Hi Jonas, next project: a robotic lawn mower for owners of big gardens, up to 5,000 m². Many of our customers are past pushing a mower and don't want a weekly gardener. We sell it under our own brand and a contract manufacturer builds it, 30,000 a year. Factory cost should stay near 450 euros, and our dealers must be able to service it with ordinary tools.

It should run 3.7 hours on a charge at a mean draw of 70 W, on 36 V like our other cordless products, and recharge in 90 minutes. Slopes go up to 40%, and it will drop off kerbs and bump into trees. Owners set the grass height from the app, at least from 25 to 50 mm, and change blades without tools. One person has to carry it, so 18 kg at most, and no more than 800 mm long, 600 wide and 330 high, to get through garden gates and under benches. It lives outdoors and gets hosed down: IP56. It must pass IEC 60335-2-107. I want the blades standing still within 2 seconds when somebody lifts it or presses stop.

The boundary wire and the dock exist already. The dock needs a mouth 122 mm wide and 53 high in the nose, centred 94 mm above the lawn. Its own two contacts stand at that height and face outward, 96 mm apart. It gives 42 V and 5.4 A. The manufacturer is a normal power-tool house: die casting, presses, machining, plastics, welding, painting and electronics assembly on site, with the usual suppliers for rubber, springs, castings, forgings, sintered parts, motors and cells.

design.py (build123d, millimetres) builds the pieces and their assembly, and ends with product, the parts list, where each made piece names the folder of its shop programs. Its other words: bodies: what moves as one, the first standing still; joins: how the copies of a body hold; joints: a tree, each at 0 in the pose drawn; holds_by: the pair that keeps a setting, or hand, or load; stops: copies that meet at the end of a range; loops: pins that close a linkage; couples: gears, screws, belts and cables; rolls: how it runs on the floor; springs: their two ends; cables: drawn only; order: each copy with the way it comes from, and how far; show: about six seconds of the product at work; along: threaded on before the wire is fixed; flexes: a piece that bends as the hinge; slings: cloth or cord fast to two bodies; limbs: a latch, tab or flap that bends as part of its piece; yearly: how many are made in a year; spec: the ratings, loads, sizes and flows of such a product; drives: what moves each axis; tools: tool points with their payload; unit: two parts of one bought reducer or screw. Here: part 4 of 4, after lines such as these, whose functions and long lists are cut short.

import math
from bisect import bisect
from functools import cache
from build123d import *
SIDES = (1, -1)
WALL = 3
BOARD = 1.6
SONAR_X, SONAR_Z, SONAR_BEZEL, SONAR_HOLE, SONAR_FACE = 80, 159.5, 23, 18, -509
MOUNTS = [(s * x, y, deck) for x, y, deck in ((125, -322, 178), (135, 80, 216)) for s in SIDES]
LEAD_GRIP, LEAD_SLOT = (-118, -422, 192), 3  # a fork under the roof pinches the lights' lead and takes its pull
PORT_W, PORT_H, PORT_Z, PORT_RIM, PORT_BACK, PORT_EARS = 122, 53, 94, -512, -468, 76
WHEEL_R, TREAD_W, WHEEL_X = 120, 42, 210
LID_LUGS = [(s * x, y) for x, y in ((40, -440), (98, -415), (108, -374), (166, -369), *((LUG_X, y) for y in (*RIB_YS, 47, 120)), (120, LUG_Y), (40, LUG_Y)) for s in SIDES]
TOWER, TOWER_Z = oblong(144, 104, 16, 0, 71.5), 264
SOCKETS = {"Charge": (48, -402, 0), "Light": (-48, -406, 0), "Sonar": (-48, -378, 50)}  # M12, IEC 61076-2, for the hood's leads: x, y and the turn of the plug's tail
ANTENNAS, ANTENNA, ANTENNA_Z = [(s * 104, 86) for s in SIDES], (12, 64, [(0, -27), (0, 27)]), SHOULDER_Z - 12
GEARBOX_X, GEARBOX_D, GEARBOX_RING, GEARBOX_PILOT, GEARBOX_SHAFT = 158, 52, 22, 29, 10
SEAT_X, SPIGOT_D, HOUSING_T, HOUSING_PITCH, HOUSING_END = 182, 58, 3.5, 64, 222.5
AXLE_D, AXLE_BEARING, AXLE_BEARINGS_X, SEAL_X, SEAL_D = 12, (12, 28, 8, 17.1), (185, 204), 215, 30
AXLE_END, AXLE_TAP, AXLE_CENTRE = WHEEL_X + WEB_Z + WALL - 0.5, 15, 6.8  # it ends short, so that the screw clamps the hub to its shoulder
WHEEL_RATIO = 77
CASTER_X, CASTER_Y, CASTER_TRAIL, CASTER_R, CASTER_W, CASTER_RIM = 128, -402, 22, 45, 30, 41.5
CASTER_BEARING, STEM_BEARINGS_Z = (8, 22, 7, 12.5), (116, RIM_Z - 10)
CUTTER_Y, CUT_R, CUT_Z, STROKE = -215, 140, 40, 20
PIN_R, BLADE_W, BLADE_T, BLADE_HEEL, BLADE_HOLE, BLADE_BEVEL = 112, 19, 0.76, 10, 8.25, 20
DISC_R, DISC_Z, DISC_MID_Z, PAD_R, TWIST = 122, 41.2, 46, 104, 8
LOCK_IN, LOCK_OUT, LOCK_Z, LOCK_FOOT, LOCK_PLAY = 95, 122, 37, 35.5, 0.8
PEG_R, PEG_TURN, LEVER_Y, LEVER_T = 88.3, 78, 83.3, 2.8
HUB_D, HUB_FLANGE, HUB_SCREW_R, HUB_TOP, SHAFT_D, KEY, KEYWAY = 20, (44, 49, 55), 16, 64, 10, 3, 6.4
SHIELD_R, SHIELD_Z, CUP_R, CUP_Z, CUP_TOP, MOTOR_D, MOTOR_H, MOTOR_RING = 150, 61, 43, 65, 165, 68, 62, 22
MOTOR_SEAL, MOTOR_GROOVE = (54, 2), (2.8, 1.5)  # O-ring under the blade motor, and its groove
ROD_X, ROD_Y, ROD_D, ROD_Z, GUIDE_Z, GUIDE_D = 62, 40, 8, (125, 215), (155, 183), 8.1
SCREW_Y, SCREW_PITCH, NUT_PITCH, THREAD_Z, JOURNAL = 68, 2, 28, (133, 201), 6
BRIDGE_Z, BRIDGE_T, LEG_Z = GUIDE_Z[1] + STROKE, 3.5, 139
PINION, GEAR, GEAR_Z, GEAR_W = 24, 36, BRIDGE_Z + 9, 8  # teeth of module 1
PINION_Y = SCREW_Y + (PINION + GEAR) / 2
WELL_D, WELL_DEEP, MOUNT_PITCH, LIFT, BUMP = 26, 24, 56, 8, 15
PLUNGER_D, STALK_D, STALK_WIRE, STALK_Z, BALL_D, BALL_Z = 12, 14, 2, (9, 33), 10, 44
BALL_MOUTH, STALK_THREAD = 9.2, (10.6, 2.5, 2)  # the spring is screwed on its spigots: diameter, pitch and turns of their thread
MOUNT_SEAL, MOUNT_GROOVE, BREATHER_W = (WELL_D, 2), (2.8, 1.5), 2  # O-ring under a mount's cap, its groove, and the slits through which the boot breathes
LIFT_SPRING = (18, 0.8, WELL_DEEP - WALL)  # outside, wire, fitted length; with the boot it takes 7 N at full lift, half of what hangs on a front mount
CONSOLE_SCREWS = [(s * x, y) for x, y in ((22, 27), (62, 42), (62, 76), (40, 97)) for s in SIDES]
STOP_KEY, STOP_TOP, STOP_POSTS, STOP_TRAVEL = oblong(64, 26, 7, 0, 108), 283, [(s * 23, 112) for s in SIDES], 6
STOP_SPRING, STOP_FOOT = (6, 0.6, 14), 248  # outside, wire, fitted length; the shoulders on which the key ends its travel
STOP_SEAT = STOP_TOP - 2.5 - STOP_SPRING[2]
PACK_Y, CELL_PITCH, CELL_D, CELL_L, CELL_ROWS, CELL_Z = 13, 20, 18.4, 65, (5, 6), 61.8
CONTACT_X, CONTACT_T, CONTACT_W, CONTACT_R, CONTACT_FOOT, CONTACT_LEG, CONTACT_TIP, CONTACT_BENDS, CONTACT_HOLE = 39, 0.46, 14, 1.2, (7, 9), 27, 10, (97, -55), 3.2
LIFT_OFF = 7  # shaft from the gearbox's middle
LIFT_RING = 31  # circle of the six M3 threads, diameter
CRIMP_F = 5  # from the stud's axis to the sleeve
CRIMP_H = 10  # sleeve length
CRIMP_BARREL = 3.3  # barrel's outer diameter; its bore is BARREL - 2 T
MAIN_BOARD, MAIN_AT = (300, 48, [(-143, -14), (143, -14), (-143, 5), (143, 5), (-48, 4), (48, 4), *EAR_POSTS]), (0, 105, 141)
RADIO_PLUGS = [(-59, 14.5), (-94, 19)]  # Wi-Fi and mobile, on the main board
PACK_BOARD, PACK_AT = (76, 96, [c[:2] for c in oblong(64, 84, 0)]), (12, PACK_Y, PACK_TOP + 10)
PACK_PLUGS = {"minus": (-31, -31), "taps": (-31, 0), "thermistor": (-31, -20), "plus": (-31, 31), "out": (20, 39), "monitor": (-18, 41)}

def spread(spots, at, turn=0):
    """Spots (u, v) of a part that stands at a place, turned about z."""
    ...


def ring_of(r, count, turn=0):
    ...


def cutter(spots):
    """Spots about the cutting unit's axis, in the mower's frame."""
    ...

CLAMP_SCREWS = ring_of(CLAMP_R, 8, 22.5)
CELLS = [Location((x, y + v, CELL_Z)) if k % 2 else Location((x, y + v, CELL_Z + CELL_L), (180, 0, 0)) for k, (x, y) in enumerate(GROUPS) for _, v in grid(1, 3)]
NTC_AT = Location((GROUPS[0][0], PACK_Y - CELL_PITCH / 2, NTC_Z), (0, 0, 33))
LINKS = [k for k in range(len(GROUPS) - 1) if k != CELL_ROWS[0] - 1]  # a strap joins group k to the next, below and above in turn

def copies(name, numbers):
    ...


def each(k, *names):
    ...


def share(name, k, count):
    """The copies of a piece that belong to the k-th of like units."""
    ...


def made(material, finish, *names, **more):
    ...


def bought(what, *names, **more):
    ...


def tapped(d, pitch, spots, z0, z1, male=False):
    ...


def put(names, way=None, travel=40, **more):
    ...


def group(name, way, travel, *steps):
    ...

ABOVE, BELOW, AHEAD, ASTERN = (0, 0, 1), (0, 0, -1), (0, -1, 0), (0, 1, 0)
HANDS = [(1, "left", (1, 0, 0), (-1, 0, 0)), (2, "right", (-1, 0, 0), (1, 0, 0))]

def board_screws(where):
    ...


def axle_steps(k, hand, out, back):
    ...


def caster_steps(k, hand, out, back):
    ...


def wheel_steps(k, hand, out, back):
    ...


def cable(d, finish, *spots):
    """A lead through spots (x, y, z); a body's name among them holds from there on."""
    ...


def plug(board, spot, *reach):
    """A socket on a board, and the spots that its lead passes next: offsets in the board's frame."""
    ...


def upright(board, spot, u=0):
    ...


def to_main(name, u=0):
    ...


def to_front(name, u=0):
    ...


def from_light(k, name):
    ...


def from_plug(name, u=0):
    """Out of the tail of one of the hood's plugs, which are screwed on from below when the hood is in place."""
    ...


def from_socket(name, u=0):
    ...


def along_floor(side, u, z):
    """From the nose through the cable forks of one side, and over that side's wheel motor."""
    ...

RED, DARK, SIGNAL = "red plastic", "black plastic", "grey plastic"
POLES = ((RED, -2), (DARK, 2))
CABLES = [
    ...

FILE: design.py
    *(cable(1.1, DARK, (x, y + 10, ANTENNA_Z - BOARD), (x, y + 6, ANTENNA_Z - 10), (0.7 * x, 70, 194), (0.6 * x, 10, 196), (0.45 * x, 0, 196), (0.35 * x, 30, 194), (0.2 * x + 0.6 * at[0], 104, 180),
            *plug(MAIN_AT, at, (0, 0, 14), (0, 0, 2.5))) for (x, y), at in zip(ANTENNAS, RADIO_PLUGS)),
    # From the three sockets to the boards
    cable(3.2, SIGNAL, *from_socket("Light"), (-58, -392, 158), (-54, -360, 163), *to_front("light")),
    *(cable(3, SIGNAL, *from_socket("Sonar", s * 2), (s * 10 - 22, -368, 160 + s * 2), (s * 19, -351, 160), *to_front(f"{hand} sonar")) for s, (_, hand, *_) in zip(SIDES, HANDS)),
    *(cable(3, colour, *from_socket("Charge", -u), (56 - u, -384, 160), (72, -330 + u, 166), (100 + u, -302, 153), (114 + u / 2, -286, 137 + u), *along_floor(1, 3, 133 + u), (50 + u, 68, 169), *to_main("charger", u)) for colour, u in POLES),
    # The hood's leads; the rear light's is tied to the bosses of the left arch
    cable(3.2, SIGNAL, *from_plug("Light"), (-60, -453, 108), (-72, -453, 145), "hood", (-88, -447, 180), LEAD_GRIP, (-150, -396, 190), *from_light(2, "in")[::-1]),
    cable(3.2, SIGNAL, "hood", *from_light(2, "out"), (-95, -458, 185), (-50, -470, 185), *from_light(0, "in")[::-1]),
    cable(3.2, SIGNAL, "hood", *from_light(1, "in"), (95, -458, 185), (50, -470, 185), *from_light(0, "out")[::-1]),
    cable(3.2, SIGNAL, "hood", *from_light(1, "out"), (160, -385, 193), (178, -330, 212), (196, -120, 246), (196, -75, 256), (190, 20, 258), (191, 105, 248), (162, 131, 244), (90, 130, 236), (50, 131, 233.5),
          *from_light(3, "in")[::-1]),
    *(cable(3, SIGNAL, *from_plug("Sonar", s * 2), (s * 4 - 8, -430, 103), (s * 8 - 6, -447, 135), "hood", (s * 52, -464, 163), *((s * SONAR_X, SONAR_FACE + v, SONAR_Z) for v in (24, 16))) for s in SIDES),
    *(cable(3, colour, *from_plug("Charge", -u), (35, -450 - u, 98 - u), (s * 9 + 13, -453 - u, 122), "hood", (s * 24 + 2, -458, 148),
            *((s * CONTACT_X, PORT_BACK + 1 + CRIMP_BARREL / 2, PORT_Z + v) for v in (34, CRIMP_F + CRIMP_H))) for s, (colour, u) in zip(SIDES, POLES)),
    cable(1, SIGNAL, *(tuple((NTC_AT * Rot(0, 0, 12) * Pos(r, 0, z)).position) for r, z in ((9.7, 0), (13, 10), (14, 22))), (-32, PACK_Y, 126.2), (-36, PACK_Y, 127.5), (-37, PACK_Y - 2, 134), (-34, PACK_Y - 8, 150),
          (-25, PACK_Y - 17, 156), *upright(PACK_AT, PACK_PLUGS["thermistor"])[::-1]),
]

GREY, BLACK, ORANGE, GLOW = "#4b4e54 plastic", "#1c1d20 plastic", "#f2651c plastic", "#9df57a plastic"
WHEEL_MOTOR = f"brushless planetary gear motor 52 mm, 36 V 45 W, {WHEEL_RATIO}:1, 42 rpm, 6 N m, Hall sensors"
BLADE_MOTOR = "brushless motor 68 mm, 36 V 75 W, 2400 rpm, 0.3 N m, Hall sensors, sealed bearings"
LIFT_MOTOR = "gear motor 37 mm, 24 V, 100 rpm, 0.35 N m, encoder"
LEAD_SCREW = "lead screw Tr10x2 with flange nut, ends machined"
BALLS = [[x, y, deck + BALL_Z] for x, y, deck in MOUNTS]
HOOD = [*each(1, "Top cover", "Badge", "Rear cover", "Light strip", "Fascia", "Trim", "Bumper", "Port", "Left arch", "Right arch", "Rear light", "Rear panel", "Bump magnet"),
        *(c for name, n in (("Light board", 4), ("Light screw", 8), ("Bumper screw", 4), ("Flank screw", 2), ("Arch screw", 6), ("Seam screw", 4), ("Port screw", 2), ("Sonar sleeve", 2), ("Sonar", 2), ("Charging contact", 2),
                            ("Contact screw", 2), ("Contact spacer", 2), ("Contact washer", 2), ("Ring terminal", 2), ("Terminal sleeve", 2), ("Contact nut", 2), ("Ball socket", 4),
                            ("Socket washer", 8), ("Socket screw", 8), ("Roof cap", 2)) for c in copies(name, n))]
ORDER = [
    put("Tub-1"), put("Screw bush-1", ABOVE), put(copies("Guide rod", 2), ABOVE),
    *group("cutting unit", ABOVE, 160, put("Motor cup-1"), put("Home magnet-1", ABOVE), put("Motor seal-1", ABOVE, 110),
           put(each(1, "Blade motor", "Blade motor shaft"), ABOVE, 130), put(each(1, "Lead screw", "Lead nut"), ABOVE, 60), put(copies("Nut screw", 2), ABOVE, 70)),
    *group("bridge", ABOVE, 100, put("Bridge-1"), put("Screw bush-2", BELOW, 80), put(each(1, "Lift motor", "Lift motor shaft"), BELOW, 100), put(copies("Lift motor screw", 3), ABOVE),
           put("Pinion-1", ABOVE), put("Hall board-3", BELOW, 80), put(board_screws("bridge"), BELOW, 80)),
    put(copies("Bridge screw", 4), ABOVE, 100), put("Lift gear-1", ABOVE), put("Gear clip-1", (-1, 0, 0), 14),
    put("Bellows-1", BELOW, 80), put("Bellows clamp-1", BELOW, 80), put(copies("Clamp screw", len(CLAMP_SCREWS)), BELOW, 80), put("Shield-1", BELOW), put(copies("Shield washer", 4), BELOW), put(copies("Shield screw", 4), BELOW),
    *(step for hand in HANDS for step in axle_steps(*hand)),
    put("Speaker gasket-1", ABOVE, 60), put("Speaker-1", ABOVE, 60), put(copies("Speaker washer", 2), ABOVE, 60), put(copies("Speaker screw", 2), ABOVE, 60),
    put([f"{name} socket-1" for name in SOCKETS], BELOW), put(copies("Socket nut", len(SOCKETS)), ABOVE, 60), put("Grip board-1", ABOVE, 80), put(board_screws("grip"), ABOVE, 80),
    put(each(1, "Main board", "Front board"), ABOVE), put(board_screws("tub"), ABOVE, 50),
    *group("battery", ABOVE, 130, put("Battery case-1"), put("Cell pad-1", ABOVE, 80),
           group("cell block", ABOVE, 80, put("Cell holder-1"), put(copies("Cell", len(CELLS)), ABOVE), put("Thermistor-1", ABOVE, 50), put("Cell holder-2", ABOVE),
                 put([f"Cell strap-{n}" for n, k in enumerate(LINKS, 1) if k % 2] + copies("End strap", 2), ABOVE), put([f"Cell strap-{n}" for n, k in enumerate(LINKS, 1) if not k % 2] + ["Cross strap-1"], BELOW)),
           put("Cell pad-2", ABOVE), put("Battery cover-1", ABOVE), put("Battery board-1", ABOVE), put(board_screws("battery"), ABOVE)),
    put(copies("Battery screw", 4), ABOVE, 60), put("Lid seal-1", ABOVE, 60),
    *group("lid", ABOVE, 120, put("Lid-1"), put("Keypad-1", ABOVE), put("Window-1", ABOVE), put(copies("Stop spring", 2), ABOVE),
           group("stop key", ABOVE, 40, put("Stop key-1"), put(copies("Stop magnet", 2), BELOW)), put("Console-1", ABOVE), put(copies("Console screw", len(CONSOLE_SCREWS)), ABOVE), put(copies("Rain electrode", 2), ABOVE),
           put([*each(1, "Panel board", "Bump board", "Wi-Fi antenna", "Mobile antenna"), *copies("Hall board", 2)], BELOW, 110), put(board_screws("lid"), BELOW, 110),
           put("Vent-1", ABOVE), put("Vent nut-1", BELOW)),
    put(copies("Lid screw", len(LID_LUGS)), BELOW, 130),
    *(step for hand in HANDS for step in caster_steps(*hand)),
    *(step for k in range(1, 5) for step in group(f"plunger {k}", ABOVE, 60, put(f"Plunger-{k}"), put(f"Lift magnet-{k}", BELOW))),
    put(copies("Lift spring", 4), ABOVE, 70),
    *(step for k in range(1, 5) for step in group(f"cap {k}", ABOVE, 70, put(f"Mount cap-{k}"), put(f"Mount seal-{k}", BELOW))), put(copies("Cap screw", 8), ABOVE, 70),
    *(put(f"{name}-{k}", ABOVE, 20, lead=STALK_THREAD[1], at=list(at)) for name in ("Stalk spring", "Ball head") for k, at in enumerate(MOUNTS, 1)), put(copies("Boot", 4), ABOVE, 70),
    put("Hub-1", BELOW), put("Hub washer-1", BELOW), put("Hub screw-1", BELOW),
    *group("disc", BELOW, 40, put("Disc-1"), put(copies("Blade pin", 3), ABOVE)),
    put(copies("Disc washer", 3), BELOW), put(copies("Disc screw", 3), BELOW), put(copies("Blade", 3), BELOW), put("Blade ring-1", BELOW, 20, turn={"at": [0, CUTTER_Y, LOCK_Z], "axis": [0, 0, 1], "angle": TWIST}),
    *(step for hand in HANDS for step in wheel_steps(*hand)),
    *group("hood", ABOVE, 260, put("Top cover-1"), put(["Badge-1", *copies("Roof cap", 2)], ABOVE), put("Bump magnet-1", BELOW), put("Rear cover-1", ASTERN), put(copies("Seam screw", 4), BELOW, 170),
           put(copies("Ball socket", 4), BELOW, 130), put(copies("Socket washer", 8), BELOW, 130), put(copies("Socket screw", 8), BELOW, 130),
           put(each(1, "Light strip", "Rear light"), BELOW, 110), put(copies("Light board", 4), BELOW, 110),
           group("fascia", BELOW, 110, put("Fascia-1"), put(copies("Sonar sleeve", 2), ASTERN), put(copies("Sonar", 2), AHEAD)), put("Rear panel-1", BELOW, 110), put(copies("Light screw", 8), BELOW, 110),
           put("Trim-1", BELOW, 80), put(each(1, "Left arch", "Right arch"), BELOW, 200), put(copies("Arch screw", 6), BELOW, 200),
           group("bumper", BELOW, 120, put("Bumper-1"),
                 group("port", ASTERN, 60, put("Port-1"), put(copies("Charging contact", 2), AHEAD, 60), put(copies("Contact screw", 2), AHEAD, 60),
                       put(copies("Contact spacer", 2), ASTERN), put(copies("Contact washer", 2), ASTERN), *(put(each(k, "Ring terminal", "Terminal sleeve"), ASTERN) for k in (1, 2)), put(copies("Contact nut", 2), ASTERN)),
                 put(copies("Port screw", 2), ASTERN, 60)),
           put(copies("Bumper screw", 4), BELOW, 130), put(copies("Flank screw", 2), BELOW)),
    put([f"{name} plug-1" for name in SOCKETS], BELOW),
]

product = {
    "name": "Robotic lawn mower",
    "yearly": 30000,
    "pieces": {
        **made("ASA", GREY, "Top cover", "Rear cover"),
        **made("ASA", ORANGE, "Badge", "Wheel ring"),
        **made("ASA", BLACK, "Fascia", "Bumper", "Port", "Left arch", "Right arch", "Rear panel", "Console"),
        **made("ASA", "#85898f plastic", "Trim"),
        **made("ASA", "#34363a plastic", "Wheel cover", "Roof cap"),
        **made("PP", "#34363a plastic", "Hub cap"),
        **made("ASA", "#d8261c plastic", "Stop key"),
        **made("PC", GLOW, "Light strip", "Rear light"),
        **made("PC", "#22262c plastic", "Window"),
        **made("PP-GF30", BLACK, "Tub", "Lid", "Wheel", "Shield", "Bellows clamp", "Caster wheel"),
        **made("PA6-GF30", BLACK, "Axle housing", "Fork", "Motor cup", "Bridge", "Disc", "Mount cap"),
        **made("PA6-GF30", ORANGE, "Blade ring"),
        **made("PA6", "#e8e4d8 plastic", "Pinion", "Plunger"),
        **made("acetal (POM)", "white plastic", "Lift gear", "Ball head"),
        **made("PC-ABS V0", "#34363a plastic", "Battery case", "Battery cover", "Cell holder"),
        **made("TPE", "black rubber", "Tread", "Caster tyre"),
        **made("TPU", "black rubber", "Ball socket"),
        **made("rubber EPDM", "black rubber", "Bellows", "Boot"),
        **made("silicone", "grey rubber", "Lid seal"),
        **made("silicone", "clear", "Keypad"),
        **made("silicone", "black rubber", "Sonar sleeve"),
        **made("foam", "dark grey foam", "Cell pad", "Speaker gasket"),
        **made("stainless steel 303", "stainless steel", "Axle", threads=tapped(6, 1, [(0, 0)], AXLE_END, AXLE_END - AXLE_TAP)),
        **made("stainless steel 17-4 PH", "stainless steel", "Stem"),  # aged at 550 degrees
        **made("stainless steel 304", "stainless steel", "Spindle", "Rain electrode", "Lift spring", "Stop spring"),
        **made("stainless steel 304", "stainless steel", "Stalk spring", flexible=True),
        **made("sintered stainless steel", "stainless steel", "Wheel hub"),
        **made("stainless steel 420", "stainless steel", "Blade", "Blade pin"),
        **made("aluminium 6061-T6", "aluminium", "Hub", threads=tapped(4, 0.7, ring_of(HUB_SCREW_R, 3, 60), *HUB_FLANGE[1:])),
        **made("nickel silver", "nickel silver", "Cell strap", "Cross strap", "End strap"),
        **made("phosphor bronze", "nickel", "Charging contact", flexible=True),
        **made("FR4", "green", "Main board", "Front board", "Panel board", "Battery board", "Hall board", "Bump board", "Grip board", "Light board"),
        **bought(WHEEL_MOTOR, "Wheel motor", material="steel", finish="zinc steel", grams=900, threads=tapped(4, 0.7, ring_of(GEARBOX_RING, 4), GEARBOX_X, GEARBOX_X - 10)),
        **bought(WHEEL_MOTOR, "Wheel motor shaft", material="steel", finish="steel", grams=20),
        **bought(BLADE_MOTOR, "Blade motor", material="steel", finish="aluminium", grams=850, threads=tapped(4, 0.7, ring_of(MOTOR_RING, 4), CUP_Z + WALL, CUP_Z + WALL + 9)),
        **bought(BLADE_MOTOR, "Blade motor shaft", material="stainless steel", finish="steel", grams=30, threads=tapped(5, 0.8, [(0, 0)], DISC_MID_Z + 0.5, DISC_MID_Z + 13.5)),
        **bought(LIFT_MOTOR, "Lift motor", material="steel", finish="zinc steel", grams=170, threads=tapped(3, 0.5, spread(ring_of(LIFT_RING / 2, 6, 30), (0, -LIFT_OFF)), 0, -3)),
        **bought(LIFT_MOTOR, "Lift motor shaft", material="steel", finish="steel", grams=7),
        **bought(LEAD_SCREW, "Lead screw", material="stainless steel", finish="steel", grams=42),
        **bought(LEAD_SCREW, "Lead nut", material="acetal", finish="white plastic", grams=4),
        **bought("lithium-ion cell 18650, 3.6 V 2.4 Ah, steel can", "Cell", material="steel", finish="green plastic", grams=45),
        **bought("sealed ball bearing 6001-2RS, 12 x 28 x 8", "Axle bearing inner", material="steel", finish="steel", grams=6),
        **bought("sealed ball bearing 6001-2RS, 12 x 28 x 8", "Axle bearing outer", material="steel", finish="steel", grams=16),
        **bought("sealed ball bearing 608-2RS, 8 x 22 x 7", "Caster bearing inner", material="steel", finish="steel", grams=3),
        **bought("sealed ball bearing 608-2RS, 8 x 22 x 7", "Caster bearing outer", material="steel", finish="steel", grams=9),
        **bought("flanged sintered bush 6 x 10 x 6, flange 14 x 2", "Screw bush", material="sintered bronze", finish="bronze", grams=3),
        **bought("rotary shaft seal 12 x 30 x 7, type AS, nbr", "Shaft seal", material="rubber", finish="black rubber", grams=7),
        **bought("bonded seal washer M4, 4.1 x 7 x 1, steel and nbr", "Screw seal", material="steel", finish="zinc steel", grams=0.15),
        **bought(f"ORING {SPIGOT_D - 0.5}x2.5", "Housing seal"),
        **bought("ORING {}x{}".format(*MOTOR_SEAL), "Motor seal"),
        **bought("ORING {}x{}".format(*MOUNT_SEAL), "Mount seal"),
        **bought("shaft circlip DIN 471 12 x 1, groove 11.5 x 1.1", "Axle circlip", material="spring steel", finish="blackened steel", grams=0.496, flexible=True),
        **bought("ISO2338 8x90", "Guide rod"),
        **bought("DIN6799 3.2", "Gear clip"),
        **bought("DIN6799 7", "Stem clip", "Spindle clip"),
        **bought("MAGNET 6x3", "Home magnet"),
        **bought("MAGNET 10x5", "Lift magnet", "Bump magnet", "Stop magnet"),  # all with their south pole toward the sensor
        **bought("film thermistor NTC 10k, with lead and plug", "Thermistor", material="pet", finish="brown plastic", grams=0.1),
        **bought("PCB antenna 2.4 GHz, 64 x 12, with U.FL lead", "Wi-Fi antenna", material="FR4", finish="green", grams=2.3),
        **bought("PCB antenna LTE-M, 64 x 12, with U.FL lead", "Mobile antenna", material="FR4", finish="green", grams=2.3),
        **bought("ultrasonic transducer 40 kHz, 15.5 mm, sealed", "Sonar", material="aluminium", finish="black", grams=4),
        **bought("waterproof loudspeaker 40 x 5.5, 8 ohm, 1 W", "Speaker", material="zinc steel", finish="zinc steel", grams=11),
        # Vent and sockets come with a thin sealing ring under the head, which is drawn as part of each
        **bought("screw-in membrane vent M12 x 1.5, IP67", "Vent", material="pa6", finish="black plastic", grams=2, threads=tapped(12, 1.5, [(0, 0)], 0, -9, True)),
        **bought("locknut M12 x 1.5, nylon", "Vent nut", material="pa6", finish="black plastic", grams=0.9, threads=tapped(12, 1.5, [(0, 0)], 0, 5)),
        **{name: piece for lead, code in zip(SOCKETS, ("T-coded, 12 A", "A-coded, 4 A", "D-coded, 4 A")) for name, piece in {
            **bought(f"M12 panel socket, 4 poles, {code}, M16 x 1.5, with leads, IP68", f"{lead} socket", material="brass", finish="nickel", grams=14,
                     threads=tapped(16, 1.5, [(0, 0)], 0, 10, True) + tapped(12, 1, [(0, 0)], -3.5, 4.5)),
            **bought(f"M12 angled plug, 4 poles, {code}, moulded on its leads, IP68", f"{lead} plug", material="pa6", finish="black plastic", grams=12, threads=tapped(12, 1, [(0, 0)], -3.5, 4.5, True))}.items()},
        **bought("locknut M16 x 1.5, nylon", "Socket nut", material="pa6", finish="black plastic", grams=1.3, threads=tapped(16, 1.5, [(0, 0)], 0, 5)),
        **bought("crimp ring terminal M3, red, 0.5-1.5 mm2", "Ring terminal", material="copper, tinned", finish="tin", grams=0.42),
        **bought("crimp ring terminal M3, red, 0.5-1.5 mm2", "Terminal sleeve", material="pvc", finish="red plastic", grams=0.08),
        # Screws, clips and bearings outside the sealed room are stainless, and all machine screws have a locking patch; they go by the plain standards' names
        **bought("TAPPING 2.9x9.5", "Board screw", "Console screw", "Cover screw", "Nut screw", "Speaker screw"),
        **bought("TAPPING 4.2x13", "Bridge screw", "Cap screw", "Arch screw", "Flank screw", "Seam screw", "Port screw"),
        **bought("TAPPING 4.2x16", "Battery screw", "Housing screw", "Clamp screw", "Socket screw"),
        **bought("TAPPING 4.2x19", "Lid screw"),
        **bought("TAPPING 4.2x25", "Light screw"),
        **bought("TAPPING 4.2x38", "Bumper screw"),
        **bought("ISO4762 M4x10", "Disc screw"),
        **bought("ISO4762 M4x12", "Gearbox screw"),
        **bought("ISO4762 M4x14", "Shield screw"),
        **bought("ISO4762 M5x12", "Hub screw"),
        **bought("hexagon flange screw DIN 6921 M6 x 12", "Wheel screw", material="stainless steel", finish="stainless steel", grams=6.4, threads=tapped(6, 1, [(0, 0)], 0, -12, True)),
        **bought("ISO7045 M3x6", "Lift motor screw"),  # the gearbox takes 3 of thread at most
        **bought("ISO7045 M3x10", "Contact screw"),
        **bought("ISO10511 M3", "Contact nut"),
        **bought("ISO7089 M3", "Contact washer"),
        **bought("round spacer M3 x 3, bore 3.2, outside 5, brass", "Contact spacer", material="brass", finish="nickel", grams=0.3),
        **bought("ISO7089 M8", "Spindle washer"),
        **bought("large washer ISO7093 M3, 9 x 0.8", "Speaker washer", material="stainless steel", finish="stainless steel", grams=0.3),
        **bought("large washer ISO7093 M4, 12 x 1", "Socket washer", "Disc washer", "Shield washer", material="stainless steel", finish="stainless steel", grams=0.8),
        **bought("large washer ISO7093 M5, 15 x 1", "Hub washer", material="stainless steel", finish="stainless steel", grams=1.2),
        **bought("large washer ISO7093 M6, 18 x 1.6", "Wheel washer", material="stainless steel", finish="stainless steel", grams=2.8),
    },
    "bodies": {
        "chassis": ["Tub-1"],
        **{f"{hand} wheel": [*each(k, "Wheel motor shaft", "Axle", "Axle circlip", "Wheel", "Wheel hub", "Tread", "Wheel ring", "Wheel cover", "Hub cap", "Wheel washer", "Wheel screw"),
                             *share("Axle bearing inner", k, 2), *share("Cover screw", k, 3)] for k, hand, *_ in HANDS},
        **{f"{hand} fork": [*each(k, "Fork", "Stem", "Stem clip", "Spindle", "Spindle clip"), *share("Spindle washer", k, 2), *share("Caster bearing inner", k, 2), *share("Caster bearing inner", k + 2, 2)]
           for k, hand, *_ in HANDS},
        **{f"{hand} caster": [*each(k, "Caster wheel", "Caster tyre"), *share("Caster bearing outer", k + 2, 2)] for k, hand, *_ in HANDS},
        "carriage": [*each(1, "Motor cup", "Blade motor", "Bellows", "Shield", "Lead nut", "Home magnet", "Motor seal"), *copies("Shield washer", 4), *copies("Shield screw", 4), *copies("Nut screw", 2)],
        "disc": [*each(1, "Blade motor shaft", "Hub", "Hub washer", "Hub screw", "Disc", "Blade ring"), *(c for name in ("Disc washer", "Disc screw", "Blade pin") for c in copies(name, 3))],
        **{f"blade {k}": [f"Blade-{k}"] for k in (1, 2, 3)},
        "lead screw": each(1, "Lead screw", "Lift gear", "Gear clip"),
        "pinion": each(1, "Lift motor shaft", "Pinion"),
        "stop key": ["Stop key-1", *copies("Stop magnet", 2)],
        "plungers": [c for name in ("Plunger", "Lift magnet", "Stalk spring") for c in copies(name, 4)],
        **{f"stalk {k}": [f"Ball head-{k}"] for k in range(1, 5)},
        "hood": HOOD,
    },
    "joins": [
        ["Badge-1", "Top cover-1", "glue"], ["Cell pad-1", "Battery case-1", "glue"], ["Cell pad-2", "Battery cover-1", "glue"],
        ["Bump magnet-1", "Top cover-1", "glue"], ["Stop magnet-1", "Stop key-1", "glue"], ["Stop magnet-2", "Stop key-1", "glue"], ["Home magnet-1", "Motor cup-1", "glue"], ["Thermistor-1", "Cell-3", "glue"],
        ["Screw bush-1", "Tub-1", "press"], ["Screw bush-2", "Bridge-1", "press"], ["Pinion-1", "Lift motor shaft-1", "press"],
        *([f"{a}-{k}", f"{b}-{k}", how] for k in (1, 2) for a, b, how in (
            ("Tread", "Wheel", "overmould"), ("Wheel hub", "Wheel", "press"), ("Caster tyre", "Caster wheel", "overmould"), ("Hub cap", "Wheel cover", "snap"), ("Shaft seal", "Axle housing", "press"), ("Stem", "Fork", "press"), ("Sonar", "Sonar sleeve", "press"))),
        *([f"{a}-{k}", b, "press"] for k in (1, 2) for a, b in (("Rain electrode", "Console-1"), ("Sonar sleeve", "Fascia-1"), ("Roof cap", "Top cover-1"))),
        *([f"{a}-{k}", f"{b}-{k}", how] for k in range(1, 5) for a, b, how in (
            ("Lift magnet", "Plunger", "glue"), ("Stalk spring", "Plunger", "press"), ("Stalk spring", "Ball head", "press"), ("Boot", "Mount cap", "press"))),
        *([f"{a}-{k}", b.format((k + 1) // 2), "press"] for k in range(1, 5) for a, b in (
            ("Axle bearing outer", "Axle housing-{}"), ("Axle bearing inner", "Axle-{}"), ("Caster bearing outer", "Tub-1"), ("Caster bearing inner", "Stem-{}"))),
        *([f"Caster bearing outer-{k + 4}", f"Caster wheel-{(k + 1) // 2}", "press"] for k in range(1, 5)),
        *([pin_, "Disc-1", "press"] for pin_ in copies("Blade pin", 3)),
        *([c, h, "glue"] for c in copies("Cell", len(CELLS)) for h in copies("Cell holder", 2)),
        *([s, c, "weld"] for s, groups in [*((f"Cell strap-{n}", (k, k + 1)) for n, k in enumerate(LINKS, 1)), ("Cross strap-1", (4, 5)), ("End strap-1", (0,)), ("End strap-2", (9,))]
          for k in groups for c in share("Cell", k + 1, 3)),
    ],
    "joints": [
        *({"name": f"{hand} wheel", "type": "hinge", "on": "chassis", "moves": f"{hand} wheel", "at": [out[0] * AXLE_BEARINGS_X[1], 0, WHEEL_R], "axis": [1, 0, 0]} for _, hand, out, _ in HANDS),
        *({"name": f"{hand} swivel", "type": "hinge", "on": "chassis", "moves": f"{hand} fork", "at": [out[0] * CASTER_X, CASTER_Y, STEM_BEARINGS_Z[0]], "axis": [0, 0, 1]} for _, hand, out, _ in HANDS),
        *({"name": f"{hand} caster", "type": "hinge", "on": f"{hand} fork", "moves": f"{hand} caster", "at": [out[0] * CASTER_X, CASTER_Y + CASTER_TRAIL, CASTER_R], "axis": [1, 0, 0]} for _, hand, out, _ in HANDS),
        {"name": "height", "type": "slide", "on": "chassis", "moves": "carriage", "at": [0, CUTTER_Y + ROD_Y, CUP_TOP], "axis": [0, 0, 1], "range": [-STROKE, STROKE]},
        {"name": "lead screw", "type": "hinge", "on": "chassis", "moves": "lead screw", "at": [0, CUTTER_Y + SCREW_Y, BRIDGE_Z], "axis": [0, 0, 1]},
        {"name": "pinion", "type": "hinge", "on": "chassis", "moves": "pinion", "at": [0, CUTTER_Y + PINION_Y, BRIDGE_Z], "axis": [0, 0, 1]},
        {"name": "disc", "type": "hinge", "on": "carriage", "moves": "disc", "at": [0, CUTTER_Y, CUP_Z], "axis": [0, 0, 1]},
        *({"name": f"blade {k}", "type": "hinge", "on": "disc", "moves": f"blade {k}", "at": [x, y, CUT_Z], "axis": [0, 0, 1], "holds_by": "load"} for k, (x, y) in enumerate(cutter(ring_of(PIN_R, 3)), 1)),
        {"name": "stop", "type": "slide", "on": "chassis", "moves": "stop key", "at": [0, STOP_POSTS[0][1], TOWER_Z], "axis": [0, 0, 1], "range": [-STOP_TRAVEL, 0]},
        {"name": "hood lift", "type": "slide", "on": "chassis", "moves": "plungers", "at": list(MOUNTS[0]), "axis": [0, 0, 1], "range": [0, LIFT]},
        *({"name": f"stalk {k}", "type": "hinge", "on": "plungers", "moves": f"stalk {k}", "at": [x, y, deck + sum(STALK_Z) / 2], "axis": [1, 0, 0], "range": [-BUMP, BUMP], "flexes": f"Stalk spring-{k}"}
          for k, (x, y, deck) in enumerate(MOUNTS, 1)),
        {"name": "hood", "type": "hinge", "on": "stalk 1", "moves": "hood", "at": BALLS[0], "axis": [1, 0, 0], "range": [-BUMP, BUMP]},
    ],
    "loops": [{"between": [f"stalk {k}", "hood"], "at": at, "axis": [1, 0, 0], "type": "ball"} for k, at in enumerate(BALLS[1:], 2)],
    "limbs": [{"name": "ring lever", "of": "Blade ring-1", "box": [[-30, LEVER_Y - LEVER_T - 1, LOCK_FOOT - 1], [28, LEVER_Y + 4, CUT_Z + 1]],
               "at": [-30, CUTTER_Y + LEVER_Y - LEVER_T / 2, LOCK_Z + 1.5], "axis": [0, 0, 1], "range": [-4.5, 0]}],
    "stops": [
        {"joint": "height", "at": -STROKE, "between": ["Motor cup-1", "Tub-1"]}, {"joint": "height", "at": STROKE, "between": ["Motor cup-1", "Bridge-1"]},
        {"joint": "stop", "at": -STOP_TRAVEL, "between": ["Stop key-1", "Lid-1"]}, {"joint": "stop", "at": 0, "between": ["Stop key-1", "Console-1"]},
        {"joint": "hood lift", "at": 0, "between": ["Plunger-1", "Lid-1"]}, {"joint": "hood lift", "at": LIFT, "between": ["Plunger-1", "Mount cap-1"]},
        *({"joint": "stalk 1", "at": s * BUMP, "between": ["Ball socket-1", "Mount cap-1"]} for s in SIDES),
    ],
    "couples": [
        {"follows": "lead screw", "drive": "height", "ratio": -360 / SCREW_PITCH, "between": ["Lead screw-1", "Lead nut-1"], "unit": True},
        {"follows": "pinion", "drive": "lead screw", "ratio": -GEAR / PINION, "between": ["Pinion-1", "Lift gear-1"]},
    ],
    "drives": [
        *({"joint": f"{hand} wheel", "by": each(k, "Wheel motor", "Wheel motor shaft"), "rated": 6, "peak": 12, "speed": 240} for k, hand, *_ in HANDS),
        {"joint": "disc", "by": each(1, "Blade motor", "Blade motor shaft"), "rated": 0.3, "peak": 0.6, "speed": 14400},
        {"joint": "height", "by": each(1, "Lift motor", "Lift motor shaft"), "rated": 300, "peak": 330, "speed": 2},
    ],
    "tools": [{"on": "Disc-1", "at": [0, CUTTER_Y, CUT_Z], "payload_kg": 0}],
    "rolls": {"along": [0, -1, 0], "wheels": [*([f"{hand} wheel", f"Tread-{k}"] for k, hand, *_ in HANDS), *([f"{hand} caster", f"Caster tyre-{k}"] for k, hand, *_ in HANDS)]},
    "slings": [["Bellows-1", "chassis", "carriage"], *([f"Boot-{k}", "chassis", f"stalk {k}"] for k in range(1, 5))],
    "springs": [
        *({"copy": f"Lift spring-{k}", "from": ["plungers", [x, y, deck - LIFT_SPRING[2]]], "to": ["chassis", [x, y, deck]]} for k, (x, y, deck) in enumerate(MOUNTS, 1)),
        *({"copy": f"Stalk spring-{k}", "from": ["plungers", [x, y, deck + STALK_Z[0]]], "to": [f"stalk {k}", [x, y, deck + STALK_Z[1]]]} for k, (x, y, deck) in enumerate(MOUNTS, 1)),
        *({"copy": f"Stop spring-{k}", "from": ["chassis", [x, y, STOP_SEAT]], "to": ["stop key", [x, y, STOP_SEAT + STOP_SPRING[2]]]} for k, (x, y) in enumerate(STOP_POSTS, 1)),
    ],
    # Rails: 36 V from the pack of 10 x 3 cells (7.2 Ah), through the battery board's 15 A fuse and its switches in the plus lead, 11 A at most; 42 V, 5.4 A from the dock,
    #   through the charging contacts, an 8 A fuse and a diode; 5 V, 3 A and 12 V, 0.5 A from the main board's converters; 3.3 V, 0.8 A and 1.8 V, 0.6 A from its regulators.
    #   The 5 V feeds the 3.3 V, the front board (0.4 A), the matrix (dimmed to 0.7 A) and the lights (dimmed to 1 A, behind a switch that limits their current).
    # On and off: the pack's switches are the main switch. A long press of the first key shuts them, and the pack sleeps; that key or the dock wakes it.
    # Wheel motors (limited to 2.4 A) and blade motor (4.9 A): one DRV8412 and one current monitor each on the main board, with a lead of three phases and five Hall wires.
    #   Three transistors short each motor's phases and brake it whenever its driver is not enabled, with the supply off too; there are no holding brakes.
    # Lift motor (limited to 0.32 A): DRV8871 on the main board, with a lead of six wires that takes the encoder too; its home sensor is Hall board-3.
    # Stop key: two magnets hold two Hall switches on the panel board. If either lets go, or the panel's lead comes off, two latches drop all four drives until the controller arms them again.
    # The blade's latch also drops for hood lift (two Hall switches on the front board, Hall board-1 and -2 at the rear), a hood that is off (the bump board's switch),
    #   a hand on the handle (the grip board), and for any of their leads that comes off.
    # Collision: the bump board's three-axis sensor tells which way the hood has moved. Tilt and both radios: the main board, with an antenna each under the lid.
    # Front board, by its lead of six wires: two loop coils, two sonars, the speaker and the four light boards in a chain.
    # Panel board: three keys, the LED matrix and the two rain electrodes. Battery board: cell taps, the thermistor on a cell and the monitor lead, which has no ground.
    "cables": CABLES,
    "order": ORDER,
    "show": [
        {"move": {"height": STROKE}, "seconds": 0.8}, {"light": True, "seconds": 0.3},
        {"move": {"height": -STROKE, "disc": 1080}, "seconds": 1.2}, {"move": {"roll": 500, "disc": 3600}, "seconds": 2, "steady": True},
        {"move": {"stalk 1": -BUMP, "disc": 4320}, "seconds": 0.4}, {"move": {"stalk 1": 0, "roll": 300, "left swivel": 180, "right swivel": 180, "disc": 5400}, "seconds": 1.3},
        {"move": {"hood lift": LIFT}, "seconds": 0.3}, {"move": {"hood lift": 0}, "seconds": 0.3},
    ],
    "spec": {"size": [525, 705, 291], "grams": 16000, "volts": 36, "watts": 70, "ip": 56, "run_hours": 3.7},
}
